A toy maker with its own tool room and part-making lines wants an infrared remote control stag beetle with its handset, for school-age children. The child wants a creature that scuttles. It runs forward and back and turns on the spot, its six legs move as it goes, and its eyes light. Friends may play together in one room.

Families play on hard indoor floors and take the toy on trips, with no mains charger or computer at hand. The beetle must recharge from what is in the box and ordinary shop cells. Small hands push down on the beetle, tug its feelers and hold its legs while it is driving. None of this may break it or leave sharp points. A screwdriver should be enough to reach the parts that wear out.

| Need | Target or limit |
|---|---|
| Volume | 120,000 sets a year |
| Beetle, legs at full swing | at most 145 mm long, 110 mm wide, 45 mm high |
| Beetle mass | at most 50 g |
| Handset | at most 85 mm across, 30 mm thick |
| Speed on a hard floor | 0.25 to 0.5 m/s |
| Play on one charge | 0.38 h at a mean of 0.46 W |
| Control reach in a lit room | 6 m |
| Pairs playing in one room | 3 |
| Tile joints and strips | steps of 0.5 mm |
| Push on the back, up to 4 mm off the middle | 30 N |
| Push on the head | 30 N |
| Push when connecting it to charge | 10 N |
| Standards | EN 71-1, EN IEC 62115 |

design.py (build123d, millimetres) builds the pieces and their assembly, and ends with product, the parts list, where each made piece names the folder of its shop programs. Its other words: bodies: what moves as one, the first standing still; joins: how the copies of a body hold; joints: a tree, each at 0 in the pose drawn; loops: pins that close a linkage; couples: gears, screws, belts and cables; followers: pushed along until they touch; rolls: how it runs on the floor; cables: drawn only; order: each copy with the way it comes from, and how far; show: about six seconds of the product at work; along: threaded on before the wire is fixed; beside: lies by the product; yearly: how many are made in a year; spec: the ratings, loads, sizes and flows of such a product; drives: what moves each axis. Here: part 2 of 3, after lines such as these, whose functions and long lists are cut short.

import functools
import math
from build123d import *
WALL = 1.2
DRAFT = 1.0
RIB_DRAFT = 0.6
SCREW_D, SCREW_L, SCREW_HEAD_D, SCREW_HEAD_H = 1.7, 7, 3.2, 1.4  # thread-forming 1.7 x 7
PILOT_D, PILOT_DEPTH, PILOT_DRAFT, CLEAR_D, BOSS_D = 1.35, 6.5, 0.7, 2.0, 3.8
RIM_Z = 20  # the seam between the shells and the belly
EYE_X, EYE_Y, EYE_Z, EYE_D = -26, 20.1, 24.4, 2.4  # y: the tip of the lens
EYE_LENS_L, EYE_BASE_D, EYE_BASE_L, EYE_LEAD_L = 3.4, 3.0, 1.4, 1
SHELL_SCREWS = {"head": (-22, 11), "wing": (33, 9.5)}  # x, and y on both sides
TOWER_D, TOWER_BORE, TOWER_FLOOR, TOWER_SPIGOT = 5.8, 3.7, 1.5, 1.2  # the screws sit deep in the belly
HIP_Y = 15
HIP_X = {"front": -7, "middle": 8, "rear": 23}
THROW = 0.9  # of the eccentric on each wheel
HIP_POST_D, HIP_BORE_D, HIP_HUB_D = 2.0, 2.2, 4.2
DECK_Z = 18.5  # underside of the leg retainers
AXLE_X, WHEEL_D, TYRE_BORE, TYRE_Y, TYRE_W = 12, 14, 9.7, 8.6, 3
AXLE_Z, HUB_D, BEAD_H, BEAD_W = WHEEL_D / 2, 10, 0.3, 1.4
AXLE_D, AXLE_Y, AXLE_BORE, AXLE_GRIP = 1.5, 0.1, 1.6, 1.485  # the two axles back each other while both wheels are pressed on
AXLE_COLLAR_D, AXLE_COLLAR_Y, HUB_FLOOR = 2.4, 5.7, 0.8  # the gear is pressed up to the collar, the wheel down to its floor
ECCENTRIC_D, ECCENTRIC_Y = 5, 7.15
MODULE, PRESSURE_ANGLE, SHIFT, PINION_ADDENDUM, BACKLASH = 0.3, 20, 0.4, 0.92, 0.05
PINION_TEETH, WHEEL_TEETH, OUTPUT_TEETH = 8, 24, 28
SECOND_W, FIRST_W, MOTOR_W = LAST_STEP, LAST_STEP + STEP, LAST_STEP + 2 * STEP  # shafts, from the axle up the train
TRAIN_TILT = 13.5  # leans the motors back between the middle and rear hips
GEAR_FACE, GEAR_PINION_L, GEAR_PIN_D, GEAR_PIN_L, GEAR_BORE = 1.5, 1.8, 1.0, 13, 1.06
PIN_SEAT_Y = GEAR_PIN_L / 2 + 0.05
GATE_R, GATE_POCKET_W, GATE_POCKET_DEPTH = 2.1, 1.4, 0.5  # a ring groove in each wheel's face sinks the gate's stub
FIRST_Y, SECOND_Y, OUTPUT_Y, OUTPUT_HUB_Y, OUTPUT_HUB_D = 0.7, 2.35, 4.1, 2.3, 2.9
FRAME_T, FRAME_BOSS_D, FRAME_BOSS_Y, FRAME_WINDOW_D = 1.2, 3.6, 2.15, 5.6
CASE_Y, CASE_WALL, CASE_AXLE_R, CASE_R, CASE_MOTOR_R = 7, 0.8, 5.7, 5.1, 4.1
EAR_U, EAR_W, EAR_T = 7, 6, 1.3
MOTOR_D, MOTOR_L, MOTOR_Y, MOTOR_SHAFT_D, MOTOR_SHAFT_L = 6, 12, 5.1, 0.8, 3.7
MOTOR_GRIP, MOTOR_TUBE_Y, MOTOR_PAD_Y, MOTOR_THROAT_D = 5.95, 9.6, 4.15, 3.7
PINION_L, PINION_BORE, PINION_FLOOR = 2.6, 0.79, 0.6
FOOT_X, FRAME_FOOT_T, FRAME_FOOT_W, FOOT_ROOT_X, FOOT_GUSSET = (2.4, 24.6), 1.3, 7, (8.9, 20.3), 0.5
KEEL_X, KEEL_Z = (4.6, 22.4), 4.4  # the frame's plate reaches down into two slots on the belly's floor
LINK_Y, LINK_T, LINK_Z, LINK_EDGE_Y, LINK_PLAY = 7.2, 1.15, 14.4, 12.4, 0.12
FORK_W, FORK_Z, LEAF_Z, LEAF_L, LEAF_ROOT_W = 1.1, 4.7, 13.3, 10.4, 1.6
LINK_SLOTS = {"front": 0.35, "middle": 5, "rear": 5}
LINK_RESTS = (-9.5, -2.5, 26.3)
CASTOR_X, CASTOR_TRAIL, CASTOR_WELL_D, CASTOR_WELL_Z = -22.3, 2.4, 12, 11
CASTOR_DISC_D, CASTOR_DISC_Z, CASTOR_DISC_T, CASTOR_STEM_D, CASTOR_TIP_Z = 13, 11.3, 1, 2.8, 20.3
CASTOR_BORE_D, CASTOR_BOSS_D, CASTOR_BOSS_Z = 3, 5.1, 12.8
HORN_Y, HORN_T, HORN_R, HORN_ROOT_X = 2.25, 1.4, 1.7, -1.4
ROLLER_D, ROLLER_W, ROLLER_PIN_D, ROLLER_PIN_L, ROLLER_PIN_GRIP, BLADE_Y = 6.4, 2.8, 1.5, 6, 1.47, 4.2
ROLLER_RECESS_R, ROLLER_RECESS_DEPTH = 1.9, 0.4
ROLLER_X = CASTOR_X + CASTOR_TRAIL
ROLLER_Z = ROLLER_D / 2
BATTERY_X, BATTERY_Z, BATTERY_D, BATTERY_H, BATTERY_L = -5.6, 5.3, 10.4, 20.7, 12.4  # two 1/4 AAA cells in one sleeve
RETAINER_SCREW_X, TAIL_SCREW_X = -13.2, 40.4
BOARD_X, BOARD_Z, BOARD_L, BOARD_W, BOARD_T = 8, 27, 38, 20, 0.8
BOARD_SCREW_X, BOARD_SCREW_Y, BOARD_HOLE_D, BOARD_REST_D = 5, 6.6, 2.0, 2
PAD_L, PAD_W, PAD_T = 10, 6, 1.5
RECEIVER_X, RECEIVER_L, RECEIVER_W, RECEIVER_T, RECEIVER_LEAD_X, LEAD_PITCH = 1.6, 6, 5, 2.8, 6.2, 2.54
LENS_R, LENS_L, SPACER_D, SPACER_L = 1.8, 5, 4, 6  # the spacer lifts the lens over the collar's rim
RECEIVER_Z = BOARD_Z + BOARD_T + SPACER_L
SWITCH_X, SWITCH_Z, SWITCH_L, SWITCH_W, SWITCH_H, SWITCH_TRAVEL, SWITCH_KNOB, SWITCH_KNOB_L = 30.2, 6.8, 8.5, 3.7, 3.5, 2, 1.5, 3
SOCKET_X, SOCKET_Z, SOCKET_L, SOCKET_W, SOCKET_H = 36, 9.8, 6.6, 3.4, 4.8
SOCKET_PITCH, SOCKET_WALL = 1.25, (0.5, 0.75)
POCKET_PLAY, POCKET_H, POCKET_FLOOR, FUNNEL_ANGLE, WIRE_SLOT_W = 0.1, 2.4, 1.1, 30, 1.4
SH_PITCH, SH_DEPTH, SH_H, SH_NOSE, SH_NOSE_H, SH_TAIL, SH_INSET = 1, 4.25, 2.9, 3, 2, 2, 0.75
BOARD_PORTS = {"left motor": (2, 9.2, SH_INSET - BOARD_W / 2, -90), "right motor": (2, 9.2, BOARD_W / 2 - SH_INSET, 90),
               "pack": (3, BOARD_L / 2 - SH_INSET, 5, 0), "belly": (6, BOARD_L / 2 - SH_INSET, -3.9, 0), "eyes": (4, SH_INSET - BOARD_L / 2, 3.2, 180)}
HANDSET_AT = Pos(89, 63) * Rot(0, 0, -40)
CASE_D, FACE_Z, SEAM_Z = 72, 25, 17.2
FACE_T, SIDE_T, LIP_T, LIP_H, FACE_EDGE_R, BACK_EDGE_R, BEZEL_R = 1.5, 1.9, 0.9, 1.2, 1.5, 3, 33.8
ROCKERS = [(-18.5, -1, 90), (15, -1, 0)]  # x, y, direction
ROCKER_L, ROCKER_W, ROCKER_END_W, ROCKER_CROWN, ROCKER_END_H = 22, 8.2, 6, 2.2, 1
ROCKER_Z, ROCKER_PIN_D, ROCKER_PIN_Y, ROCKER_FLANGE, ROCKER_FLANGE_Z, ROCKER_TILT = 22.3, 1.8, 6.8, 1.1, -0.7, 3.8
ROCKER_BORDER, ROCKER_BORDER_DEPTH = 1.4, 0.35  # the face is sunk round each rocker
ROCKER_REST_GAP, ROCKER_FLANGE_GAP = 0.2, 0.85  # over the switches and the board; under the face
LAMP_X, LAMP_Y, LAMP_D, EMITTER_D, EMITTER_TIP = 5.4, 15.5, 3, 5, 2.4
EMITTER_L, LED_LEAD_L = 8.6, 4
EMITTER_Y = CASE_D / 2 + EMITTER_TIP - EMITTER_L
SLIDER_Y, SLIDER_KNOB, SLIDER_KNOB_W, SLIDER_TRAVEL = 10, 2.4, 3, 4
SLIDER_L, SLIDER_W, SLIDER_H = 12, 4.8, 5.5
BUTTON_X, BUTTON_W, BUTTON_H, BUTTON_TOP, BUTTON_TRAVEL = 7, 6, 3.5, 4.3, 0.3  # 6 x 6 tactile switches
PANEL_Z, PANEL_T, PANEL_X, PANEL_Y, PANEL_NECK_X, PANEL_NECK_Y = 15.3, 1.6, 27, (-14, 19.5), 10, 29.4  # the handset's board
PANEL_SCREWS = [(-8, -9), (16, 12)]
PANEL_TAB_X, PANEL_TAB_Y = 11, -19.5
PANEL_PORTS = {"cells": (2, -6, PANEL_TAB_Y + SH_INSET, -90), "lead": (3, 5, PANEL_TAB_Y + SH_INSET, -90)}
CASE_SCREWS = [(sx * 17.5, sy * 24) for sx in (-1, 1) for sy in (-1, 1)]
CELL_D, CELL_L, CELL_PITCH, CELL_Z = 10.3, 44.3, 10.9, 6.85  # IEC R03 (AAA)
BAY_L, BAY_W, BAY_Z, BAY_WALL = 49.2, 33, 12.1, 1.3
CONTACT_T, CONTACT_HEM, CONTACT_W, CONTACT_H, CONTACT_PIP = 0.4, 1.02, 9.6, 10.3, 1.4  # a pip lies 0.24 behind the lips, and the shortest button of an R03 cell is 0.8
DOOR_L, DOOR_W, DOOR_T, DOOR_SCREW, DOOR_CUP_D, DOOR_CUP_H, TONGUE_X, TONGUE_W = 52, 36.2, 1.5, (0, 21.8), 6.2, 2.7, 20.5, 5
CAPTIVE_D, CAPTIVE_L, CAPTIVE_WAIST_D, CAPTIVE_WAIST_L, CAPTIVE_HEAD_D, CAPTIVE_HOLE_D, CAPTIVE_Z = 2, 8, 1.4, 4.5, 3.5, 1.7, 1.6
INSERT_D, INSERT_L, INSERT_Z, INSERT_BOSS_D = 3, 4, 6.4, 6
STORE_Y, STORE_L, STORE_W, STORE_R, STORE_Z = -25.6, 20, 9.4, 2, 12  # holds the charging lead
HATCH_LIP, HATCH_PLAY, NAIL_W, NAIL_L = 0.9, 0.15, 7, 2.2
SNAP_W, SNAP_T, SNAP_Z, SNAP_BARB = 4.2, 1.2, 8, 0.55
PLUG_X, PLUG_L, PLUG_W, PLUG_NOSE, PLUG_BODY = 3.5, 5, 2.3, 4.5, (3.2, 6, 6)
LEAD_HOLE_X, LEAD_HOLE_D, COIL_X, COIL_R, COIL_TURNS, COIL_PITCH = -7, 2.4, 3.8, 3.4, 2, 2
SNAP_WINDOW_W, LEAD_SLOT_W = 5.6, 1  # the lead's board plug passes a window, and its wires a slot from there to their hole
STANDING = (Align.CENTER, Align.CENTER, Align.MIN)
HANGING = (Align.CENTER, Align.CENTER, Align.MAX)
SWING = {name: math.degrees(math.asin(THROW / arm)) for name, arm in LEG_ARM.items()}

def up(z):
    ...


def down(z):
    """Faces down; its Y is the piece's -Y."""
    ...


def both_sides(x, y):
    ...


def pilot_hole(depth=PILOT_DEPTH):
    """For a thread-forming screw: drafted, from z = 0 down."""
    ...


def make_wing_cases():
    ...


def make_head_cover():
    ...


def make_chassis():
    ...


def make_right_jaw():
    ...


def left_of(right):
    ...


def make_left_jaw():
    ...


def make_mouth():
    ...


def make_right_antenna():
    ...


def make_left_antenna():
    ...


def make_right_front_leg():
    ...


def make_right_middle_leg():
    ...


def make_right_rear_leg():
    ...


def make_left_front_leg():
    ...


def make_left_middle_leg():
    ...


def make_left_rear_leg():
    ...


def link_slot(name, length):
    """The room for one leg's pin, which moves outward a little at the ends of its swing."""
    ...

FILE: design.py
@functools.cache
def make_right_link():
    """A bar with a slot for the front leg's pin, a notch for each other one, and a sprung fork that rides on the wheel's eccentric.."""
    x0, x1 = LINK_RESTS[0] - THROW - 0.6, LINK_RESTS[-1] + THROW + 0.6
    back = Plane((0, LINK_Y, 0), x_dir=(-1, 0, 0), z_dir=(0, 1, 0))
    with BuildPart() as link:
        with BuildSketch(back):
            with Locations((-(x0 + x1) / 2, LINK_Z + LINK_T / 2)):
                Rectangle(x1 - x0, LINK_T)
        extrude(amount=LINK_EDGE_Y - LINK_Y, taper=RIB_DRAFT)
        with BuildSketch(back.shift_origin((AXLE_X, LINK_Y, 0))) as fork:
            face, back_face, end = ECCENTRIC_D / 2 + LINK_PLAY, ECCENTRIC_D / 2 + LINK_PLAY + FORK_W, LEAF_L + LEAF_ROOT_W
            Polygon((face, FORK_Z), (back_face, FORK_Z), (back_face, LEAF_Z - FORK_W), (end, LEAF_Z - FORK_W), (end, LINK_Z + 0.5), (LEAF_L, LINK_Z + 0.5),
                    (LEAF_L, LEAF_Z), (face, LEAF_Z), align=None)
            fillet(fork.vertices().filter_by_position(Axis.Y, FORK_Z, LEAF_Z), 0.5)
            mirror(about=Plane.YZ)
        extrude(amount=LINK_T)
        add([link_slot(name, length) for name, length in LINK_SLOTS.items()], mode=Mode.SUBTRACT)
    return link.part


def make_left_link():
    return left_of(make_right_link())


def make_front_retainer():
    """Keeps the front and middle legs down, is the castor's bearing, and carries the board.."""
    hips = [p for name in ("front", "middle") for p in both_sides(HIP_X[name], HIP_Y)]
    posts = both_sides(BOARD_SCREW_X, BOARD_SCREW_Y)
    x0, x1, nose_x = HIP_X["front"] - 2.5, HIP_X["middle"] + 2.5, CASTOR_X - CASTOR_BOSS_D / 2 - 0.4
    with BuildPart() as retainer:
        with BuildSketch(up(DECK_Z)):
            with Locations(((x0 + x1) / 2, 0)):
                RectangleRounded(x1 - x0, 2 * HIP_Y + 5, 2.4)
            Polygon((nose_x, -5.2), (nose_x + 7, -5.2), (x0 + 1, -12.5), (x0 + 1, 12.5), (nose_x + 7, 5.2), (nose_x, 5.2), align=None)
            # waisted between the hips
            with Locations(*both_sides((x0 + x1) / 2, HIP_Y + 1)):
                RectangleRounded(x1 - x0 - 10, 14, 2, mode=Mode.SUBTRACT)
            with Locations((x1, 0)):
                Rectangle(6, 2 * CASE_Y + 1, mode=Mode.SUBTRACT)
            with Locations((BATTERY_X, 0)):
                RectangleRounded(BATTERY_D + 0.3, BATTERY_L + 0.4, 0.2, mode=Mode.SUBTRACT)
            with Locations(*hips):
                Circle(HIP_POST_D / 2 + 0.08, mode=Mode.SUBTRACT)
            with Locations((FOOT_X[0], 0), (RETAINER_SCREW_X, 0)):
                Circle(CLEAR_D / 2, mode=Mode.SUBTRACT)
        extrude(amount=WALL)
        # the castor's stem bears with its round tip on the roof of a blind bore
        with BuildSketch(Plane.XZ.shift_origin((CASTOR_X, 0, 0))):
            r, bore = CASTOR_BOSS_D / 2, CASTOR_BORE_D / 2
            Polygon((0, CASTOR_TIP_Z + 1), (r - 0.05, CASTOR_TIP_Z + 1), (r + 0.1, DECK_Z + WALL / 2), (r, CASTOR_BOSS_Z), (0, CASTOR_BOSS_Z), align=None)
        revolve(axis=Axis((CASTOR_X, 0, 0), (0, 0, 1)))
        with BuildSketch(Plane.XZ.shift_origin((CASTOR_X, 0, 0))):
            Polygon((0, CASTOR_TIP_Z), (bore, CASTOR_TIP_Z), (bore + 0.07, CASTOR_BOSS_Z + 0.3), (bore + 0.37, CASTOR_BOSS_Z), (0, CASTOR_BOSS_Z), align=None)
        revolve(axis=Axis((CASTOR_X, 0, 0), (0, 0, 1)), mode=Mode.SUBTRACT)
        with BuildSketch(up(DECK_Z + WALL)):
            with Locations(*posts):
                Circle(BOSS_D / 2 + 0.1)
        extrude(amount=BOARD_Z - DECK_Z - WALL, taper=DRAFT)
        with Locations(up(BOARD_Z)), Locations(*posts):
            add(pilot_hole(BOARD_Z - DECK_Z - WALL), mode=Mode.SUBTRACT)
    return retainer.part


def make_rear_retainer():
    """Keeps the rear legs, the switch and the socket down, and props the board."""
    x, tail_x = HIP_X["rear"], TAIL_SCREW_X + 2
    with BuildPart() as retainer:
        with BuildSketch(up(DECK_Z)):
            with Locations((x, 0)):
                SlotCenterToCenter(2 * HIP_Y, 4.6, rotation=90)
            with Locations(((x + tail_x) / 2, 0)):
                RectangleRounded(tail_x - x, 10.6, 1)
            with Locations((SWITCH_X, 0)):
                RectangleRounded(3.4, 5.8, 0.6, mode=Mode.SUBTRACT)
            with Locations((SOCKET_X, 0)):
                RectangleRounded(2.2, 4, 0.6, mode=Mode.SUBTRACT)
            # the wires, soldered beforehand, slip in from the side
            with Locations(((SWITCH_X + SOCKET_X) / 2, 0)):
                Rectangle(SOCKET_X - SWITCH_X, 2.8, mode=Mode.SUBTRACT)
                Rectangle(WIRE_SLOT_W, 6, align=(Align.CENTER, Align.MIN), mode=Mode.SUBTRACT)
            with Locations(*both_sides(x, HIP_Y)):
                Circle(HIP_POST_D / 2 + 0.08, mode=Mode.SUBTRACT)
            with Locations((FOOT_X[1], 0), (TAIL_SCREW_X, 0)):
                Circle(CLEAR_D / 2, mode=Mode.SUBTRACT)
        extrude(amount=WALL)
        for at, top, length in ((SWITCH_X, SWITCH_Z + SWITCH_H, SWITCH_L), (SOCKET_X, SOCKET_Z + SOCKET_H, SOCKET_L)):
            with BuildSketch(down(DECK_Z)):
                with Locations(*both_sides(at, length / 2 - 0.4)):
                    Rectangle(3.2, 1.2)
            extrude(amount=DECK_Z - top - 0.03, taper=RIB_DRAFT)
        with BuildSketch(down(BOARD_Z)):
            with Locations(*both_sides(x, BOARD_SCREW_Y)):
                Circle(BOARD_REST_D / 2)
        extrude(amount=BOARD_Z - DECK_Z - WALL, taper=-DRAFT)
    return retainer.part


# ---------------------------------------------------------------- drive
def gear_outline(teeth):
    """Involute teeth, one of them on +X. Pinions are shifted out and wheels in by the same amount."""
    shift, angle = SHIFT if teeth == PINION_TEETH else -SHIFT, math.radians(PRESSURE_ANGLE)
    pitch = MODULE * teeth / 2
    base, root, tip = pitch * math.cos(angle), pitch + MODULE * (shift - 1.25), pitch + MODULE * (shift + (PINION_ADDENDUM if shift > 0 else 1))
    involute = lambda a: math.tan(a) - a
    half = lambda r: (MODULE * (math.pi / 2 + 2 * shift * math.tan(angle)) - BACKLASH / 2) / (2 * pitch) + involute(angle) - involute(math.acos(min(base / r, 1)))
    flank = [max(base, root + 0.05), (max(base, root) + tip) / 2, tip]
    edges = []
    for k in range(teeth):
        at = lambda r, side, tooth=k: Vector(r, 0).rotate(Axis.Z, math.degrees(2 * math.pi * tooth / teeth + side * half(r)))
        edges += [Edge.make_line(at(root, -1), at(flank[0], -1)), Edge.make_three_point_arc(*(at(r, -1) for r in flank)),
                  Edge.make_three_point_arc(at(tip, -1), at(tip, 0), at(tip, 1)), Edge.make_three_point_arc(*(at(r, 1) for r in flank[::-1])),
                  Edge.make_line(at(flank[0], 1), at(root, 1)), Edge.make_three_point_arc(at(root, 1), at(root, 0, k + 0.5), at(root, -1, k + 1))]
    return Face(Wire(edges))


def gate_pocket():
    with BuildPart() as pocket:
        Cylinder(GATE_R + GATE_POCKET_W / 2, 2 * GATE_POCKET_DEPTH)
        Hole(GATE_R - GATE_POCKET_W / 2)
    return pocket.part


def make_pinion():
    with BuildPart() as pinion:
        extrude(gear_outline(PINION_TEETH), amount=PINION_L)
        with Locations((0, 0, PINION_L)):
            Hole(PINION_BORE / 2, PINION_L - PINION_FLOOR)
    return pinion.part


def make_compound_gear():
    with BuildPart() as gear:
        extrude(gear_outline(WHEEL_TEETH), amount=GEAR_FACE)
        extrude(gear_outline(PINION_TEETH), amount=GEAR_FACE + GEAR_PINION_L)
        Hole(GEAR_BORE / 2)
        add(gate_pocket(), mode=Mode.SUBTRACT)
    return gear.part


def make_output_gear():
    with BuildPart() as gear:
        extrude(gear_outline(OUTPUT_TEETH), amount=GEAR_FACE)
        Cylinder(OUTPUT_HUB_D / 2, OUTPUT_Y - OUTPUT_HUB_Y, align=HANGING)
        Hole(AXLE_GRIP / 2)
        # the recess takes the axle's collar and the gate's stub
        with Locations((0, 0, GEAR_FACE)):
            Hole(GATE_R + GATE_POCKET_W / 2, GATE_POCKET_DEPTH)
    return gear.part


AXLE_L = TYRE_Y + TYRE_W - HUB_FLOOR - AXLE_Y
AXLE_COLLAR = (OUTPUT_Y + GEAR_FACE - GATE_POCKET_DEPTH - AXLE_Y, AXLE_COLLAR_Y - AXLE_Y)
AXLE_KNURLS = [(OUTPUT_HUB_Y - AXLE_Y + 0.3, AXLE_COLLAR[0] - 0.4), (ECCENTRIC_Y - AXLE_Y + 0.5, AXLE_L - 0.5)]
AXLE_POINT = 0.2


def make_axle():
    # the two rolled knurls are drawn plain
    with BuildPart() as axle:
        Cylinder(AXLE_D / 2, AXLE_L, align=STANDING)
        chamfer(axle.edges().filter_by(GeomType.CIRCLE), AXLE_POINT)
        with BuildSketch(up(AXLE_COLLAR[0])):
            Circle(AXLE_COLLAR_D / 2)
        extrude(amount=AXLE_COLLAR[1] - AXLE_COLLAR[0])
    return axle.part


def bead(d):
    """The ridge round the hub that keeps the tyre on, or its groove in the tyre."""
    with BuildPart() as ridge:
        with BuildSketch(Plane.XZ):
            Polygon((d / 2 - BEAD_H, TYRE_W / 2 - BEAD_W), (d / 2 + BEAD_H, TYRE_W / 2), (d / 2 - BEAD_H, TYRE_W / 2 + BEAD_W), align=None)
        revolve(axis=Axis.Z)
    return ridge.part


def make_wheel_hub():
    """z = 0 is the tyre's inner side; the eccentric lies behind it, toward +X."""
    with BuildPart() as hub:
        Cylinder(HUB_D / 2, TYRE_W, align=STANDING)
        chamfer(hub.edges().filter_by(GeomType.CIRCLE).sort_by(Axis.Z)[-1], 0.3)
        add(bead(HUB_D))
        with BuildSketch(up(WALL)):
            Circle(HUB_D / 2 - WALL)
            Circle(1.8, mode=Mode.SUBTRACT)
        extrude(amount=TYRE_W, mode=Mode.SUBTRACT)
        with Locations((THROW, 0, 0)):
            Cylinder(ECCENTRIC_D / 2, TYRE_Y - ECCENTRIC_Y, align=HANGING)
        with Locations(down(ECCENTRIC_Y - TYRE_Y)):
            Hole(AXLE_GRIP / 2, TYRE_Y + TYRE_W - HUB_FLOOR - ECCENTRIC_Y)
    return hub.part


def make_tyre():
    with BuildPart() as tyre:
        with BuildSketch():
            Circle(WHEEL_D / 2)
            Circle(TYRE_BORE / 2, mode=Mode.SUBTRACT)
        extrude(amount=TYRE_W)
        fillet(tyre.edges().filter_by(GeomType.CIRCLE).group_by(SortBy.RADIUS)[-1], 0.6)
        add(bead(TYRE_BORE), mode=Mode.SUBTRACT)
    return tyre.part


def make_roller():
    with BuildPart() as roller:
        Cylinder(ROLLER_D / 2, ROLLER_W)
        fillet(roller.edges().filter_by(GeomType.CIRCLE), 0.9)
        Hole(ROLLER_PIN_D / 2 + 0.1)
        # both faces are sunk, so that the gate's stub clears the fork either way round
        with Locations(up(ROLLER_W / 2), down(-ROLLER_W / 2)):
            Hole(ROLLER_RECESS_R, ROLLER_RECESS_DEPTH)
    return roller.part


def make_castor_fork():
    """About its stem, with the floor at z = 0. The disc closes the well, and rests on its rim when the beetle is lifted."""
    disc_top, r = CASTOR_DISC_Z + CASTOR_DISC_T, CASTOR_STEM_D / 2
    with BuildPart() as horn:
        for z, x0, x1, thick in ((CASTOR_DISC_Z, HORN_ROOT_X, CASTOR_TRAIL + HORN_R + 0.1, HORN_T + 0.2), (ROLLER_Z - HORN_R, CASTOR_TRAIL - HORN_R, CASTOR_TRAIL + HORN_R, HORN_T)):
            with BuildSketch(up(z)):
                with Locations(((x0 + x1) / 2, HORN_Y)):
                    Rectangle(x1 - x0, thick)
        loft()
        fillet(horn.edges().group_by(Axis.Z)[0].filter_by(Axis.Y), HORN_R - 0.1)
    with BuildPart() as fork:
        with BuildSketch(Plane.XZ) as section:
            with BuildLine():
                Polyline((0, CASTOR_TIP_Z), (0, CASTOR_DISC_Z), (CASTOR_DISC_D / 2, CASTOR_DISC_Z), (CASTOR_DISC_D / 2, disc_top), (r + 0.07, disc_top), (r, CASTOR_TIP_Z - 0.6))
                TangentArc((0, CASTOR_TIP_Z), (r, CASTOR_TIP_Z - 0.6), tangent=(1, 0))
            make_face()
            fillet(section.vertices().filter_by_position(Axis.Y, disc_top, disc_top).sort_by(Axis.X)[0], 0.4)
        revolve(axis=Axis.Z)
        add([horn.part, horn.part.mirror(Plane.XZ)])
        with Locations((CASTOR_TRAIL, 0, ROLLER_Z)):
            Cylinder(ROLLER_PIN_GRIP / 2, ROLLER_PIN_L + 1, rotation=(90, 0, 0), mode=Mode.SUBTRACT)
    return fork.part


def on_train(u, w):
    """x, z from the axle of a point that lies w up the gear train and u across it."""
    tilt = math.radians(TRAIN_TILT)
    return u * math.cos(tilt) + w * math.sin(tilt), w * math.cos(tilt) - u * math.sin(tilt)


def case_plan(less=0.0):
    """The gear case's outline in three rounds; X across the train, Y up it."""
    with BuildSketch() as low:
        Circle(CASE_AXLE_R - less)
    with BuildSketch() as middle:
        SlotCenterPoint((0, (FIRST_W + 1) / 2), (0, FIRST_W), 2 * (CASE_R - less))
    with BuildSketch() as top:
        with Locations((0, MOTOR_W)):
            Circle(CASE_MOTOR_R - less)
    return [low.face(), middle.face(), top.face()]


def make_gear_cover():
    """One of two like halves of the gear case; z is the distance from the beetle's middle."""
    seat, floor = FRAME_T / 2, CASE_Y - WALL
    with BuildPart() as cover:
        for face in case_plan():
            extrude(Pos(0, 0, seat) * face, amount=CASE_Y - seat, taper=RIB_DRAFT)
        # one ear takes a screw's head, the other the thread of the screw from the far side
        for u, height in ((-EAR_U, EAR_T), (EAR_U, SCREW_L - EAR_T - FRAME_T + 0.2)):
            with BuildSketch(up(seat)):
                SlotCenterPoint((u * 0.87, EAR_W), (u, EAR_W), BOSS_D)
            extrude(amount=height, taper=DRAFT)
        for face in case_plan(CASE_WALL):
            extrude(Pos(0, 0, seat) * face, amount=floor - seat, taper=RIB_DRAFT, mode=Mode.SUBTRACT)
        # the motor's sleeve and seat, and the stop for the first gear
        with BuildSketch(up(MOTOR_PAD_Y)):
            with Locations((0, MOTOR_W)):
                Circle(CASE_MOTOR_R - 0.3)
            with Locations((0, FIRST_W)):
                Circle(1.5)
        extrude(amount=floor - MOTOR_PAD_Y)
        with BuildSketch(up(CASE_Y)):
            with Locations((0, MOTOR_W)):
                Circle(CASE_MOTOR_R - 0.1)
        extrude(amount=MOTOR_TUBE_Y - CASE_Y, taper=RIB_DRAFT)
        with Locations((0, MOTOR_W, MOTOR_TUBE_Y)):
            CounterBoreHole(MOTOR_THROAT_D / 2, MOTOR_GRIP / 2, MOTOR_TUBE_Y - MOTOR_Y, MOTOR_TUBE_Y - MOTOR_PAD_Y)
        chamfer(cover.edges().group_by(Axis.Z)[-1].sort_by(SortBy.RADIUS)[0], 0.3)
        for u, w, d in ((0, 0, AXLE_BORE), (-EAR_U, EAR_W, CLEAR_D), (EAR_U, EAR_W, PILOT_D)):
            with Locations((u, w, CASE_Y)):
                Hole(d / 2, CASE_Y)
        # blind seats: the gear pins stand on the floors of one cover's, and the other shuts them in
        with Locations((0, SECOND_W), (0, FIRST_W)):
            Cylinder(GEAR_PIN_D / 2 + 0.03, PIN_SEAT_Y, align=STANDING, mode=Mode.SUBTRACT)
    return cover.part


def make_gear_frame():
    """The middle plate of the gear case, about the axle: a foot at each end is screwed down, and its keel stands in the belly's slots."""
    train = Plane.XZ.rotated((0, TRAIN_TILT, 0))
    foot_z = DECK_Z - FRAME_FOOT_T - AXLE_Z
    (front, rear), roots, keel = ([x - AXLE_X for x in pair] for pair in (FOOT_X, FOOT_ROOT_X, KEEL_X))
    with BuildPart() as frame:
        with BuildSketch(train):
            add(case_plan())
        extrude(amount=FRAME_T / 2, both=True)
        with BuildSketch(Plane.XZ):
            with Locations((sum(keel) / 2, DECK_Z - AXLE_Z)):
                Rectangle(keel[1] - keel[0], DECK_Z - KEEL_Z, align=(Align.CENTER, Align.MAX))
        extrude(amount=FRAME_T / 2, both=True)
        for x0, x1 in ((front - 2.1, roots[0]), (roots[1], rear + 2.1)):
            with Locations(((x0 + x1) / 2, 0, foot_z)):
                Box(x1 - x0, FRAME_FOOT_W, FRAME_FOOT_T, align=STANDING)
        for x0, x1 in ((keel[0], roots[0]), (roots[1], keel[1])):
            with BuildSketch(Plane.YZ.offset(x0).shift_origin((x0, 0, foot_z))):
                Trapezoid(FRAME_T + 2 * FOOT_GUSSET, FOOT_GUSSET, 45, rotation=180, align=(Align.CENTER, Align.MIN))
            extrude(amount=x1 - x0)
        with Locations((front, 0, foot_z), (rear, 0, foot_z)):
            Cylinder(CLEAR_D / 2, 2 * FRAME_FOOT_T, mode=Mode.SUBTRACT)
        with Locations(train):
            Cylinder(FRAME_BOSS_D / 2, 2 * FRAME_BOSS_Y)
            for u, w, d in ((0, 0, AXLE_BORE), (0, SECOND_W, GEAR_PIN_D - 0.01), (0, FIRST_W, GEAR_PIN_D - 0.01),
                            (0, MOTOR_W, FRAME_WINDOW_D), (-EAR_U, EAR_W, CLEAR_D), (EAR_U, EAR_W, CLEAR_D)):
                with Locations((u, w)):
                    Cylinder(d / 2, 2 * FRAME_BOSS_Y, mode=Mode.SUBTRACT)
    return frame.part


# ---------------------------------------------------------------- board, and bought parts
def make_beetle_board():
    with BuildPart() as board:
        with BuildSketch():
            RectangleRounded(BOARD_L, BOARD_W, 1)
            with Locations(*both_sides(BOARD_SCREW_X - BOARD_X, BOARD_SCREW_Y)):
                Circle(BOARD_HOLE_D / 2, mode=Mode.SUBTRACT)
        extrude(amount=BOARD_T)
    return board.part


def make_battery_pad():
    """Squeezed by a third between board and battery."""
    with BuildPart() as pad:
        with BuildSketch():
            RectangleRounded(PAD_W, PAD_L, 1)
        extrude(amount=PAD_T)
    return pad.part


def cross_head(d):
    with BuildPart() as head:
        Cylinder(d / 2, SCREW_HEAD_H, align=STANDING)
        fillet(head.edges().sort_by(Axis.Z)[-1], 0.5)
        with Locations((0, 0, SCREW_HEAD_H)):
            Box(1.8, 0.4, 0.8, align=HANGING, mode=Mode.SUBTRACT)
            Box(0.4, 1.8, 0.8, align=HANGING, mode=Mode.SUBTRACT)
    return head.part


def make_screw():
    with BuildPart() as screw:
        add(cross_head(SCREW_HEAD_D))
        Cylinder(SCREW_D / 2, SCREW_L - 1.36, align=HANGING)
        with Locations((0, 0, -SCREW_L)):
            Cone(0.15, SCREW_D / 2, 1.36, align=STANDING)
    return screw.part


def make_captive_screw():
    with BuildPart() as screw:
        with Locations((0, 0, -CAPTIVE_L)):
            Cylinder(CAPTIVE_D / 2, CAPTIVE_L - CAPTIVE_WAIST_L, align=STANDING)
        chamfer(screw.edges().sort_by(Axis.Z)[0], 0.25)
        Cylinder(CAPTIVE_WAIST_D / 2, CAPTIVE_WAIST_L, align=HANGING)
        add(cross_head(CAPTIVE_HEAD_D))
    return screw.part


def make_insert():
    with BuildPart() as insert:
        Cylinder(INSERT_D / 2, INSERT_L, align=HANGING)
        Hole(CAPTIVE_D / 2)
    return insert.part


def pin(d, length):
    with BuildPart() as dowel:
        Cylinder(d / 2, length, align=STANDING)
        chamfer(dowel.edges().filter_by(GeomType.CIRCLE), d / 10)
    return dowel.part


def make_gear_pin():
    return pin(GEAR_PIN_D, GEAR_PIN_L)


def make_roller_pin():
    # the knurl at its last end, which bites into the fork, is drawn plain
    return pin(ROLLER_PIN_D, ROLLER_PIN_L)


def make_motor():
    """Coreless 0612; z = 0 is its front face, the shaft leaves toward -Z."""
    with BuildPart() as motor:
        Cylinder(MOTOR_D / 2, MOTOR_L, align=STANDING)
        chamfer(motor.edges().filter_by(GeomType.CIRCLE), 0.2)
        Cylinder(MOTOR_SHAFT_D / 2 + 0.02, MOTOR_L - 2, align=STANDING, mode=Mode.SUBTRACT)
    return motor.part


def make_motor_shaft():
    # the knurl under the pinion is drawn plain
    with BuildPart() as shaft:
        with Locations((0, 0, -MOTOR_SHAFT_L)):
            Cylinder(MOTOR_SHAFT_D / 2, MOTOR_SHAFT_L + MOTOR_L - 2.05, align=STANDING)
    return shaft.part


def make_battery():
    with BuildPart() as battery:
        with BuildSketch(Plane.XZ):
            with Locations((0, BATTERY_H / 2)):
                SlotOverall(BATTERY_H, BATTERY_D, rotation=90)
        extrude(amount=BATTERY_L / 2, both=True)
        chamfer(battery.faces().filter_by(Axis.Y).edges(), 0.4)
    return battery.part


def make_receiver():
    """Lies on its back in the collar, on z = 0; its three bent leads are cut short at the top of the board."""
    reach = RECEIVER_LEAD_X - RECEIVER_X
    with BuildPart() as receiver:
        Box(RECEIVER_L, RECEIVER_W, RECEIVER_T, align=STANDING)
        chamfer(receiver.edges().group_by(Axis.Z)[-1], 0.3)
        with BuildSketch(Plane.XZ.shift_origin((0, 0, RECEIVER_T))) as lens:
            Rectangle(LENS_L, LENS_R, align=(Align.CENTER, Align.MIN))
            fillet(lens.vertices().group_by(Axis.Y)[-1], 0.8)
        revolve(axis=Axis((0, 0, RECEIVER_T), (1, 0, 0)))
        with GridLocations(0, LEAD_PITCH, 1, 3):
            with Locations((reach, 0, -SPACER_L)):
                Box(0.4, 0.5, SPACER_L + 1.2, align=STANDING)
            with Locations((reach - 0.9, 0, 1)):
                Box(2.2, 0.5, 0.4)
    return receiver.part


def make_spacer():
    with BuildPart() as spacer:
        Cylinder(SPACER_D / 2, SPACER_L, align=STANDING)
        Hole(SPACER_D / 2 - 0.9)
    return spacer.part


def sh_socket(pins):
    """On the board at z = 0, its mouth at x = 0 and toward +X; keys and solder feet are left off."""
    with BuildPart() as socket:
        Box(SH_DEPTH, (pins + 2) * SH_PITCH, SH_H, align=(Align.MAX, Align.CENTER, Align.MIN))
        with Locations((0, 0, SH_H / 2)):
            Box(SH_NOSE, (pins + 1) * SH_PITCH, SH_NOSE_H, align=(Align.MAX, Align.CENTER, Align.CENTER), mode=Mode.SUBTRACT)
    return socket.part


def sh_plug(pins):
    """As it sits in its socket."""
    with BuildPart() as plug:
        with Locations((0, 0, SH_H / 2)):
            Box(SH_NOSE, (pins + 1) * SH_PITCH + 0.02, SH_NOSE_H + 0.02, align=(Align.MAX, Align.CENTER, Align.CENTER))
            Box(SH_TAIL, (pins + 2) * SH_PITCH, SH_H - 0.2, align=(Align.MIN, Align.CENTER, Align.CENTER))
    return plug.part


def make_eye_lamp():
    """Tip of the lens at z = 0, leads toward -Z."""
    with BuildPart() as lamp:
        Cylinder(EYE_D / 2, EYE_LENS_L, align=HANGING)
        fillet(lamp.edges().sort_by(Axis.Z)[-1], EYE_D / 2 - 0.1)
        with Locations((0, 0, -EYE_LENS_L)):
            Cylinder(EYE_BASE_D / 2, EYE_BASE_L, align=HANGING)
            with GridLocations(1.8, 0, 2, 1):
                Box(0.4, 0.4, EYE_BASE_L + EYE_LEAD_L, align=HANGING)
    return lamp.part

def make_switch():
    """Slide switch SS12D00, knob down."""
    with BuildPart() as switch:
        Box(SWITCH_W, SWITCH_L, SWITCH_H, align=STANDING)
        Box(SWITCH_KNOB + 0.1, SWITCH_KNOB + SWITCH_TRAVEL, 1.5, align=STANDING, mode=Mode.SUBTRACT)
        with Locations((0, 0, SWITCH_H)), GridLocations(0, 2, 1, 3):
            Box(0.3, 0.6, 2.5, align=STANDING)
    return switch.part


def make_switch_knob():
    with BuildPart() as knob:
        with Locations((0, 0, -SWITCH_KNOB_L)):
            Box(SWITCH_KNOB, SWITCH_KNOB, SWITCH_KNOB_L + 1.45, align=STANDING)
    return knob.part


def make_socket():
    """Three-pin socket, mouth down; the rib that keys it to its plug is left off"""
    with BuildPart() as socket:
        Box(SOCKET_W, SOCKET_L, SOCKET_H, align=STANDING)
        Box(SOCKET_W - 2 * SOCKET_WALL[0], SOCKET_L - 2 * SOCKET_WALL[1], SOCKET_H - 1.2, align=STANDING, mode=Mode.SUBTRACT)
        with Locations((0.3, 0, 1)), GridLocations(0, SOCKET_PITCH, 1, 3):
            Box(0.35, 0.35, SOCKET_H + 1, align=STANDING)
    return socket.part


# ---------------------------------------------------------------- handset
PANEL_TOP = PANEL_Z + PANEL_T
ROCKER_PLACES = [Pos(x, y) * Rot(0, 0, turn) for x, y, turn in ROCKERS]


def rocker_outline(more=0.0):
    x, end, middle = ROCKER_L / 2 + more, ROCKER_END_W / 2 + more, ROCKER_W / 2 + more
    with BuildSketch() as outline:
        with BuildLine():
            for s in (-1, 1):
                ThreePointArc((-x, s * end), (0, s * middle), (x, s * end))
                Line((s * x, -end), (s * x, end))
        make_face()
    return outline.face()


def emitter_notch():
    return Solid.make_cylinder(EMITTER_D / 2 + 0.1, 5, Plane((0, CASE_D / 2 - 3.5, SEAM_Z), x_dir=(0, 0, 1), z_dir=(0, 1, 0)))


def make_handset_front():
    r, under = CASE_D / 2, FACE_Z - FACE_T
    with BuildPart() as front:
        with BuildSketch(Plane.XZ) as section:
            Polygon((0, under), (r - SIDE_T - 0.15, under), (r - SIDE_T, SEAM_Z + LIP_H + 0.1), (r - LIP_T, SEAM_Z + LIP_H + 0.1), (r - LIP_T, SEAM_Z), (r, SEAM_Z),
                    (r - 0.2, FACE_Z), (BEZEL_R + 0.35, FACE_Z), (BEZEL_R, FACE_Z - 0.3), (BEZEL_R - 0.35, FACE_Z), (0, FACE_Z), align=None)
            fillet(section.vertices().group_by(Axis.Y)[-1].sort_by(Axis.X)[-1], FACE_EDGE_R)
        revolve(axis=Axis.Z)
        # bosses for the case's and the board's screws
        for places, z in ((CASE_SCREWS, SEAM_Z), (PANEL_SCREWS, PANEL_TOP)):
            with BuildSketch(up(z)):
                with Locations(*places):
                    Circle(BOSS_D / 2)
            extrude(amount=under - z, taper=-DRAFT)
            with Locations(down(z)), Locations(*[(x, -y) for x, y in places]):
                add(pilot_hole(under - z - 0.2), mode=Mode.SUBTRACT)
        for place in ROCKER_PLACES:
            # cradles for the rocker's pins
            with Locations(place), Locations(*[(0, s * (ROCKER_PIN_Y - 0.6), under) for s in (-1, 1)]):
                Box(ROCKER_PIN_D + 2.4, 1.2, 2.4, align=HANGING)
                with Locations((0, 0, ROCKER_Z - under)):
                    Cylinder(ROCKER_PIN_D / 2 + 0.1, 1.2, rotation=(90, 0, 0), mode=Mode.SUBTRACT)
                    Box(ROCKER_PIN_D + 0.2, 1.2, 2, align=HANGING, mode=Mode.SUBTRACT)
            extrude(place * Pos(0, 0, under) * rocker_outline(0.3), amount=FACE_T, dir=(0, 0, 1), mode=Mode.SUBTRACT)
            extrude(place * Pos(0, 0, FACE_Z) * rocker_outline(ROCKER_BORDER), amount=ROCKER_BORDER_DEPTH, dir=(0, 0, -1), mode=Mode.SUBTRACT)
        with BuildSketch(up(under)):
            with Locations((-LAMP_X, LAMP_Y), (LAMP_X, LAMP_Y)):
                Circle(LAMP_D / 2 + 0.1)
            with Locations((0, SLIDER_Y)):
                RectangleRounded(SLIDER_KNOB + SLIDER_TRAVEL + 0.6, SLIDER_KNOB_W + 0.6, 0.3)
        extrude(amount=FACE_T, mode=Mode.SUBTRACT)
        chamfer(front.edges().group_by(Axis.Z)[-1].filter_by(lambda e: (e.center() - Vector(0, SLIDER_Y, FACE_Z)).length < 4.5), 0.3)
        add(emitter_notch(), mode=Mode.SUBTRACT)
    return front.part


def door_outline(more=0.0):
    with BuildSketch() as outline:
        RectangleRounded(DOOR_L + 2 * more, DOOR_W + 2 * more, 1.5 + more)
        with Locations(DOOR_SCREW):
            Circle(DOOR_CUP_D / 2 + more)
            Rectangle(DOOR_CUP_D + 2 * more, 5, align=(Align.CENTER, Align.MAX))
    return outline.face()


def tongue_windows():
    return [Solid.make_box(TONGUE_W + 0.6, 4.2, 3, Plane((s * TONGUE_X - TONGUE_W / 2 - 0.3, -BAY_W / 2 - 3.7, FACE_T))) for s in (-1, 1)]


def store_outline(more=0.0):
    with BuildSketch() as outline:
        with Locations((0, STORE_Y)):
            RectangleRounded(STORE_L + 2 * more, STORE_W + 2 * more, STORE_R + more)
    return outline.face()


def hatch_seat(more=0.0):
    """With the notch for a finger nail, toward the rim."""
    with BuildSketch() as outline:
        add(store_outline(HATCH_LIP + more))
        with Locations((0, STORE_Y - STORE_W / 2 - HATCH_LIP)):
            RectangleRounded(NAIL_W + 2 * more, 2 * (NAIL_L + more), 1.5 + more)
    return outline.face()


def snap_windows():
    """Over the store's end walls, on whose edges the hatch's barbs catch."""
    return [Solid.make_box(2.5, SNAP_WINDOW_W, STORE_Z, Plane((s * (STORE_L / 2 + 0.75) - 1.25, STORE_Y - SNAP_WINDOW_W / 2, SNAP_Z))) for s in (-1, 1)]


def make_handset_back():
    """With the cell bay and the store for the charging lead.."""
    r, roof = CASE_D / 2, BAY_Z + BAY_WALL
    with BuildPart() as back:
        with BuildSketch(Plane.XZ) as section:
            Polygon((0, 0), (r - 0.4, 0), (r, SEAM_Z), (r - LIP_T - 0.1, SEAM_Z), (r - LIP_T - 0.1, SEAM_Z + LIP_H), (r - SIDE_T, SEAM_Z + LIP_H),
                    (r - SIDE_T - 0.2, FACE_T), (0, FACE_T), align=None)
            fillet(section.vertices().group_by(Axis.Y)[0].sort_by(Axis.X)[-1], BACK_EDGE_R)
            fillet(section.vertices().filter_by_position(Axis.Y, FACE_T, FACE_T).sort_by(Axis.X)[-1], 1.2)
        revolve(axis=Axis.Z)
        # what rises from the floor: bay, door ledge, towers, lead store and hatch ledge
        with BuildSketch(down(roof)):
            RectangleRounded(BAY_L + 2 * BAY_WALL, BAY_W + 2 * BAY_WALL, 1.3)
        extrude(amount=roof - FACE_T, taper=-RIB_DRAFT)
        extrude(Pos(0, 0, FACE_T) * door_outline(BAY_WALL), amount=BAY_WALL, dir=(0, 0, 1))
        for at, d, z0, z1 in ((DOOR_SCREW, DOOR_CUP_D + 2.4, FACE_T, DOOR_CUP_H + BAY_WALL), (DOOR_SCREW, INSERT_BOSS_D, DOOR_CUP_H, INSERT_Z + INSERT_L),
                              *((p, TOWER_D + 0.5, FACE_T, SEAM_Z + TOWER_SPIGOT) for p in CASE_SCREWS), *((p[:2], 2.4, roof, PANEL_Z - 0.03) for p in ROCKERS)):
            with BuildSketch(up(z0)):
                with Locations(at):
                    Circle(d / 2)
            extrude(amount=z1 - z0, taper=DRAFT)
        extrude(Pos(0, 0, FACE_T) * store_outline(BAY_WALL), amount=STORE_Z + BAY_WALL - FACE_T, dir=(0, 0, 1), taper=RIB_DRAFT)
        extrude(Pos(0, 0, FACE_T) * hatch_seat(BAY_WALL), amount=BAY_WALL, dir=(0, 0, 1))
        # and their hollows, from the back
        with BuildSketch(down(BAY_Z)):
            Rectangle(BAY_L, BAY_W)
        extrude(amount=BAY_Z, taper=-RIB_DRAFT, mode=Mode.SUBTRACT)
        extrude(door_outline(), amount=DOOR_T, dir=(0, 0, 1), mode=Mode.SUBTRACT)
        with Locations(DOOR_SCREW):
            Cylinder(DOOR_CUP_D / 2, DOOR_CUP_H, align=STANDING, mode=Mode.SUBTRACT)
            Cylinder(CAPTIVE_D / 2 + 0.15, INSERT_Z, align=STANDING, mode=Mode.SUBTRACT)
            with Locations((0, 0, INSERT_Z + INSERT_L)):
                Hole(INSERT_D / 2, INSERT_L)
        add(tongue_windows(), mode=Mode.SUBTRACT)
        extrude(hatch_seat(), amount=DOOR_T, dir=(0, 0, 1), mode=Mode.SUBTRACT)
        extrude(Pos(0, 0, DOOR_T) * store_outline(), amount=STORE_Z - DOOR_T, dir=(0, 0, 1), taper=RIB_DRAFT, mode=Mode.SUBTRACT)
        add(snap_windows(), mode=Mode.SUBTRACT)
        with BuildSketch():
            with Locations(*CASE_SCREWS):
                Circle(TOWER_BORE / 2 + 0.25)
        extrude(amount=SEAM_Z - TOWER_FLOOR, taper=DRAFT, mode=Mode.SUBTRACT)
        with Locations(up(SEAM_Z)), Locations(*CASE_SCREWS):
            Cylinder(BOSS_D / 2 + 0.1, 3, align=STANDING, mode=Mode.SUBTRACT)
            Hole(CLEAR_D / 2, TOWER_FLOOR)
        # ribs between the cells, and the lips that the contacts slide behind
        with BuildSketch(down(BAY_Z)):
            with Locations(*both_sides(0, CELL_PITCH / 2)):
                Rectangle(30, 1.1)
        extrude(amount=2.5, taper=DRAFT)
        with BuildSketch(down(BAY_Z)):
            for s in (-1, 1):
                with Locations(*both_sides(s * (BAY_L / 2 - 1.52), BAY_W / 2), (s * (BAY_L / 2 - 1.52), -s * CELL_PITCH / 2)):
                    Rectangle(1.04, 3.2)
                with Locations((s * (BAY_L / 2 - 0.4), -s * CELL_PITCH / 2)):
                    Rectangle(1.4, 1.1)
        extrude(amount=3)
        # ways through: the contacts' tags, the lead
        with BuildSketch(up(BAY_Z)):
            with Locations(*[(s * (BAY_L / 2 - 0.5), s * CELL_PITCH) for s in (-1, 1)]):
                Rectangle(1, 2.6)
        extrude(amount=BAY_WALL, mode=Mode.SUBTRACT)
        with BuildSketch(up(STORE_Z)):
            with Locations((LEAD_HOLE_X, STORE_Y)):
                Circle(LEAD_HOLE_D / 2)
                Rectangle(STORE_L / 2 + LEAD_HOLE_X, LEAD_SLOT_W, align=(Align.MAX, Align.CENTER))
        extrude(amount=BAY_WALL, mode=Mode.SUBTRACT)
        add(emitter_notch(), mode=Mode.SUBTRACT)
    return back.part


def make_battery_door():
    """Two tongues at one edge, a captive screw at the other.."""
    with BuildPart() as door:
        extrude(Pos(0, 0, 0.1) * door_outline(-0.15), amount=DOOR_T - 0.1, dir=(0, 0, 1))
        with Locations((*DOOR_SCREW, 0.1)):
            Cylinder(DOOR_CUP_D / 2 - 0.15, DOOR_CUP_H - 0.1, align=STANDING)
            Cylinder(CAPTIVE_HEAD_D / 2 + 0.15, CAPTIVE_Z - 0.1, align=STANDING, mode=Mode.SUBTRACT)
            Cylinder(CAPTIVE_HOLE_D / 2, DOOR_CUP_H, align=STANDING, mode=Mode.SUBTRACT)
        for s in (-1, 1):
            with BuildSketch(Plane.YZ.offset(s * TONGUE_X)):
                y = -DOOR_W / 2
                Polygon((y + 1.5, DOOR_T + 1.2), (y - 1.6, DOOR_T + 1.2), (y - 1.6, DOOR_T + 0.25), (y + 0.15, DOOR_T), (y + 1.5, DOOR_T), align=None)
            extrude(amount=TONGUE_W / 2, both=True)
    return door.part


def make_lead_hatch():
    """Snaps over the charging lead's store."""
    x = STORE_L / 2 - HATCH_PLAY
    root = x - 0.07
    with BuildPart() as hatch:
        extrude(Pos(0, 0, 0.1) * store_outline(HATCH_LIP - HATCH_PLAY), amount=DOOR_T - 0.1, dir=(0, 0, 1))
        with Locations((0, STORE_Y - STORE_W / 2 - HATCH_LIP, DOOR_T)):
            Box(NAIL_W - 1, 2 * HATCH_LIP, 0.5, align=HANGING, mode=Mode.SUBTRACT)
        # the plate is notched under each barb, where the mould's steel passes
        with Locations((-root - 1, STORE_Y), (root + 1, STORE_Y)):
            Box(2, SNAP_W + 0.4, DOOR_T, align=STANDING, mode=Mode.SUBTRACT)
        with BuildSketch(Plane.XZ.offset(-STORE_Y)):
            catch_z, tip_z = SNAP_Z - 0.05, SNAP_Z + 2
            Polygon((x - SNAP_T - 0.15, DOOR_T), (root, DOOR_T), (x, catch_z), (x + SNAP_BARB, catch_z + SNAP_BARB), (x + SNAP_BARB, catch_z + 0.8), (x - 0.2, tip_z),
                    (x - SNAP_T, tip_z), align=None)
            mirror(about=Plane.YZ)
        extrude(amount=SNAP_W / 2, both=True)
    return hatch.part


def rocker_cap(less=0.0):
    """The arched key, solid, about its pins; less takes that much off all round."""
    end_z, crown_z = (FACE_Z + h - ROCKER_Z for h in (ROCKER_END_H, ROCKER_CROWN))
    radius = ((ROCKER_L / 2) ** 2 + (crown_z - end_z) ** 2) / (2 * (crown_z - end_z))
    with BuildPart() as cap:
        extrude(Pos(0, 0, ROCKER_FLANGE_Z) * rocker_outline(0.08 - less), amount=7, dir=(0, 0, 1), taper=DRAFT)
        with Locations((0, 0, crown_z - radius)):
            Cylinder(radius - less, 12, rotation=(90, 0, 0), mode=Mode.INTERSECT)
    return cap.part


def make_rocker():
    """About its pins, long along X."""
    flange_z, flange_top, crown_z = ROCKER_FLANGE_Z, FACE_Z - FACE_T - ROCKER_Z - ROCKER_FLANGE_GAP, FACE_Z + ROCKER_CROWN - ROCKER_Z
    with BuildPart() as rocker:
        add(rocker_cap())
        fillet(rocker.faces().sort_by(Axis.Z)[-1].edges(), 0.5)
        extrude(Pos(0, 0, flange_z) * rocker_outline(ROCKER_FLANGE), amount=flange_top - flange_z, dir=(0, 0, 1))
        with Locations(*both_sides(0, ROCKER_PIN_Y - 1.5)):
            Cylinder(ROCKER_PIN_D / 2, 3, rotation=(90, 0, 0))
        add(rocker_cap(1.1), mode=Mode.SUBTRACT)
        # a rib onto each switch, and a foot that stops on the board
        with BuildSketch(up(PANEL_TOP + BUTTON_TOP + ROCKER_REST_GAP - ROCKER_Z)):
            with Locations((-BUTTON_X, 0), (BUTTON_X, 0)):
                Rectangle(1.05, 2.6)
        extrude(amount=4.6, taper=-RIB_DRAFT)
        with BuildSketch(up(PANEL_TOP + ROCKER_REST_GAP - ROCKER_Z)):
            Rectangle(1.05, 3)
        extrude(amount=crown_z + ROCKER_Z - PANEL_TOP - 0.7, taper=-RIB_DRAFT)
    return rocker.part


def panel_corners():
    y0, y1 = PANEL_Y
    half = [(PANEL_TAB_X, PANEL_TAB_Y), (PANEL_TAB_X, y0 - 1), (PANEL_TAB_X + 1, y0), (PANEL_X, y0), (PANEL_X, y1 - 2.5), (PANEL_X - 2.5, y1), (PANEL_NECK_X + 1, y1), (PANEL_NECK_X, y1 + 1), (PANEL_NECK_X, PANEL_NECK_Y)]
    return half + [(-x, y) for x, y in half[::-1]]


def make_handset_board():
    with BuildPart() as board:
        with BuildSketch():
            Polygon(*panel_corners(), align=None)
            with Locations(*PANEL_SCREWS):
                Circle(BOARD_HOLE_D / 2, mode=Mode.SUBTRACT)
        extrude(amount=PANEL_T)
    return board.part


def led(d, height):
    # the two leads are drawn as one strip that ends on the board
    with BuildPart() as lamp:
        Cylinder(d / 2, height, align=STANDING)
        fillet(lamp.edges().sort_by(Axis.Z)[-1], d / 2 - 0.1)
        Cylinder(d / 2 + 0.4, 1, align=STANDING)
        Box(3, 0.5, LED_LEAD_L, align=HANGING)
    return lamp.part


def make_lamp():
    return led(LAMP_D, 5.2)


def make_emitter():
    return led(EMITTER_D, EMITTER_L)


def make_button():
    # without its four solder feet
    with BuildPart() as button:
        Box(BUTTON_W, BUTTON_W, BUTTON_H, align=STANDING)
        with Locations((0, 0, BUTTON_H)):
            Hole(1.8, 1 + BUTTON_TRAVEL)
    return button.part


def make_button_plunger():
    with BuildPart() as plunger:
        with Locations((0, 0, BUTTON_TOP)):
            Cylinder(1.75, BUTTON_TOP - BUTTON_H + 1, align=HANGING)
    return plunger.part


def make_channel_switch():
    # without its four pins
    with BuildPart() as switch:
        Box(SLIDER_L, SLIDER_W, SLIDER_H, align=STANDING)
        with Locations((0, 0, SLIDER_H)):
            Box(SLIDER_KNOB + SLIDER_TRAVEL, SLIDER_KNOB_W + 0.1, 2, align=HANGING, mode=Mode.SUBTRACT)
    return switch.part


def make_channel_knob():
    with BuildPart() as knob:
        with Locations((0, 0, SLIDER_H - 1.95)):
            Box(SLIDER_KNOB, SLIDER_KNOB_W, FACE_Z + 0.8 - PANEL_TOP - SLIDER_H + 1.95, align=STANDING)
    return knob.part


def make_cell():
    with BuildPart() as cell:
        Cylinder(CELL_D / 2, CELL_L - 1.2, align=STANDING)
        chamfer(cell.edges().filter_by(GeomType.CIRCLE), 0.4)
        Cylinder(1.85, CELL_L, align=STANDING)
    return cell.part


def contact(poles):
    """A cell contact against the bay's end wall at z = 0: a pip for each plus pole, a conical spring for each minus. Y is up in the bay."""
    width = CONTACT_W + CELL_PITCH * (len(poles) - 1)
    spring = BAY_L - CELL_L - 2 * CONTACT_T - CONTACT_PIP
    with BuildPart() as plate:
        Box(width, CONTACT_H, CONTACT_T, align=STANDING)
        with GridLocations(width - 0.8, 0, 2, 1):
            Box(0.8, CONTACT_H, CONTACT_HEM, align=STANDING)
        for k, pole in enumerate(poles):
            with Locations((CELL_PITCH * (k - (len(poles) - 1) / 2), 0, CONTACT_T)):
                if pole == "+":
                    Cone(2.4, 1.6, CONTACT_PIP, align=STANDING)
                else:
                    Cone(3.1, 2, spring, align=STANDING)  # the coils as one hollow cone
                    Cone(2.6, 1.5, spring, align=STANDING, mode=Mode.SUBTRACT)
        if len(poles) == 1:
            Box(2, CONTACT_H / 2 + 2.6, CONTACT_T, align=(Align.CENTER, Align.MIN, Align.MIN))
    return plate.part


def make_plus_contact():
    return contact("+")


def make_minus_contact():
    return contact("-")


def make_bridge_contact():
    return contact("-+")


def make_plug():
    """Mates with the beetle's socket; z = 0 is its shoulder."""
    with BuildPart() as plug:
        Box(PLUG_W, PLUG_L, PLUG_NOSE, align=STANDING)
        chamfer(plug.edges().group_by(Axis.Z)[-1], 0.3)
        Box(*PLUG_BODY, align=HANGING)
    return plug.part


# ---------------------------------------------------------------- placing
def on_bay_end(end, y, flip=1):
    return HANDSET_AT * Plane((end * BAY_L / 2, y, CELL_Z), x_dir=(0, -end * flip, 0), z_dir=(-end, 0, 0)).location


def on_cell(row):
    """The outer cells have their plus pole toward -X, the middle one toward +X."""
    way = 1 if row == 0 else -1
    return HANDSET_AT * Pos(way * (BAY_L / 2 - CONTACT_T - CONTACT_PIP - CELL_L), row * CELL_PITCH, CELL_Z) * Rot(0, way * 90, 0)


BUTTON_PLACES = [HANDSET_AT * place * Pos(s * BUTTON_X, 0, PANEL_TOP) for place in ROCKER_PLACES for s in (-1, 1)]


def on_shaft(side, w, y, turn=0.0):
    """On the shaft that lies w up the train: Z outward from y, X up the train and then turned."""
    x, z = on_train(0, w)
    angle = math.radians(90 - TRAIN_TILT + turn)
    return Plane((AXLE_X + x, side * y, AXLE_Z + z), x_dir=(math.cos(angle), 0, math.sin(angle)), z_dir=(0, side, 0)).location


def on_cover(side):
    return on_shaft(side, 0, 0) * Rot(0, 0, -90)


def on_wheel(side):
    return Plane((AXLE_X, side * TYRE_Y, AXLE_Z), x_dir=(side, 0, 0), z_dir=(0, side, 0)).location


def on_hip(name, side):
    return Pos(HIP_X[name], side * HIP_Y) * Rot(0, 0, SWING[name])


def on_ports(board_top, ports):
    return {name: (pins, board_top * Pos(x, y) * Rot(0, 0, facing)) for name, (pins, x, y, facing) in ports.items()}


def ports_of(pins):
    return [place for count, place in PORTS.values() if count == pins]


PORTS = on_ports(Pos(BOARD_X, 0, BOARD_Z + BOARD_T), BOARD_PORTS) | on_ports(HANDSET_AT * Pos(0, 0, PANEL_TOP), PANEL_PORTS)
PIN_WORDS = {2: "Two", 3: "Three", 4: "Four", 6: "Six"}
PLUG_Z = DOOR_T + PLUG_BODY[0] / 2
HALF_TOOTH = 180 / PINION_TEETH
BOTH = (-1, 1)

if __name__ == "__main__":
    screw, cover, compound, output, pinion = make_screw(), make_gear_cover(), make_compound_gear(), make_output_gear(), make_pinion()
    axle, hub, tyre, motor, shaft = make_axle(), make_wheel_hub(), make_tyre(), make_motor(), make_motor_shaft()
    gear_pin, eye, rocker, lamp, cell, bridge = make_gear_pin(), make_eye_lamp(), make_rocker(), make_lamp(), make_cell(), make_bridge_contact()
    button, plunger = make_button(), make_button_plunger()
    sockets, plugs = ({pins: make(pins) for pins in PIN_WORDS} for make in (sh_socket, sh_plug))
    assembly = Compound(children=[
        Pos() * make_chassis(),  # Belly chassis-1
        Pos() * make_wing_cases(),  # Wing cases-1
        Pos() * make_head_cover(),  # Head and thorax cover-1
        Pos() * make_left_jaw(),  # Left mandible-1
        Pos() * make_right_jaw(),  # Right mandible-1
        Pos() * make_mouth(),  # Mouth piece-1
        Pos() * make_left_antenna(),  # Left antenna-1
        Pos() * make_right_antenna(),  # Right antenna-1
        *[Plane((EYE_X, s * EYE_Y, EYE_Z), x_dir=(1, 0, 0), z_dir=(0, s, 0)).location * eye for s in BOTH],  # Eye lamp
        on_hip("front", -1) * make_left_front_leg(),  # Left front leg-1
        on_hip("middle", -1) * make_left_middle_leg(),  # Left middle leg-1
        on_hip("rear", -1) * make_left_rear_leg(),  # Left rear leg-1
        on_hip("front", 1) * make_right_front_leg(),  # Right front leg-1
        on_hip("middle", 1) * make_right_middle_leg(),  # Right middle leg-1
        on_hip("rear", 1) * make_right_rear_leg(),  # Right rear leg-1
        Pos(-THROW, 0) * make_left_link(),  # Left link-1
        Pos(THROW, 0) * make_right_link(),  # Right link-1
        Pos() * make_front_retainer(),  # Front retainer-1
        Pos() * make_rear_retainer(),  # Rear retainer-1
        Pos(AXLE_X, 0, AXLE_Z) * make_gear_frame(),  # Gear frame-1
        *[on_cover(s) * cover for s in BOTH],  # Gear cover
        *[on_shaft(1, w, -PIN_SEAT_Y) * gear_pin for w in (FIRST_W, SECOND_W)],  # Gear pin
        *[on_shaft(s, MOTOR_W, MOTOR_Y) * motor for s in BOTH],  # Motor
        *[on_shaft(s, MOTOR_W, MOTOR_Y) * shaft for s in BOTH],  # Motor shaft
        *[on_shaft(s, MOTOR_W, MOTOR_Y - MOTOR_SHAFT_L - PINION_FLOOR, HALF_TOOTH) * pinion for s in BOTH],  # Motor pinion
        *[on_shaft(s, w, y, turn) * compound for w, y, turn in ((FIRST_W, FIRST_Y, 0), (SECOND_W, SECOND_Y, HALF_TOOTH)) for s in BOTH],  # Compound gear
        *[on_shaft(s, 0, OUTPUT_Y) * output for s in BOTH],  # Output gear
        *[on_shaft(s, 0, AXLE_Y) * axle for s in BOTH],  # Axle
        *[on_wheel(s) * hub for s in BOTH],  # Wheel hub
        *[on_wheel(s) * tyre for s in BOTH],  # Tyre
        Pos(CASTOR_X, 0) * make_castor_fork(),  # Castor fork-1
        Pos(ROLLER_X, 0, ROLLER_Z) * Rot(90, 0, 0) * make_roller(),  # Roller-1
        Pos(ROLLER_X, ROLLER_PIN_L / 2, ROLLER_Z) * Rot(90, 0, 0) * make_roller_pin(),  # Roller pin-1
        Pos(BATTERY_X, 0, BATTERY_Z) * make_battery(),  # Battery-1
        Pos(BATTERY_X, 0, BOARD_Z - PAD_T) * make_battery_pad(),  # Battery pad-1
        Pos(BOARD_X, 0, BOARD_Z) * make_beetle_board(),  # Beetle board-1
        Pos(RECEIVER_X, 0, BOARD_Z + BOARD_T) * make_spacer(),  # Receiver spacer-1
        Pos(RECEIVER_X, 0, RECEIVER_Z) * make_receiver(),  # Infrared receiver-1
        Pos(SWITCH_X, 0, SWITCH_Z) * make_switch(),  # Power switch-1
        Pos(SWITCH_X, -SWITCH_TRAVEL / 2, SWITCH_Z) * make_switch_knob(),  # Power switch knob-1
        Pos(SOCKET_X, 0, SOCKET_Z) * make_socket(),  # Charging socket-1
        *[on_cover(s) * Pos(-EAR_U, EAR_W, FRAME_T / 2 + EAR_T) * screw for s in BOTH],  # Screw
        *[Pos(x, 0, DECK_Z + WALL) * screw for x in (*FOOT_X, RETAINER_SCREW_X)],  # Screw
        *[Pos(*p, BOARD_Z + BOARD_T) * screw for p in both_sides(BOARD_SCREW_X, BOARD_SCREW_Y)],  # Screw
        *[Pos(*p, RIM_Z - TOWER_FLOOR) * Rot(180, 0, 0) * screw for x, y in SHELL_SCREWS.values() for p in both_sides(x, y)],  # Screw
        HANDSET_AT * make_handset_back(),  # Handset back-1
        HANDSET_AT * make_handset_front(),  # Handset front-1
        HANDSET_AT * make_battery_door(),  # Battery door-1
        *[HANDSET_AT * place * Pos(0, 0, ROCKER_Z) * rocker for place in ROCKER_PLACES],  # Rocker
        HANDSET_AT * Pos(0, 0, PANEL_Z) * make_handset_board(),  # Handset board-1
        *[place * button for place in BUTTON_PLACES],  # Tactile switch
        *[place * plunger for place in BUTTON_PLACES],  # Tactile switch plunger
        HANDSET_AT * Pos(0, SLIDER_Y, PANEL_TOP) * make_channel_switch(),  # Channel switch-1
        HANDSET_AT * Pos(-SLIDER_TRAVEL / 2, SLIDER_Y, PANEL_TOP) * make_channel_knob(),  # Channel switch knob-1
        HANDSET_AT * Pos(-LAMP_X, LAMP_Y, PANEL_TOP + LED_LEAD_L) * lamp,  # Power lamp-1
        HANDSET_AT * Pos(LAMP_X, LAMP_Y, PANEL_TOP + LED_LEAD_L) * lamp,  # Charge lamp-1
        HANDSET_AT * Pos(0, EMITTER_Y, PANEL_TOP + 0.25) * Rot(-90, 0, 0) * make_emitter(),  # Infrared emitter-1
        on_bay_end(-1, -CELL_PITCH) * make_plus_contact(),  # Plus contact-1
        on_bay_end(1, CELL_PITCH) * make_minus_contact(),  # Minus contact-1
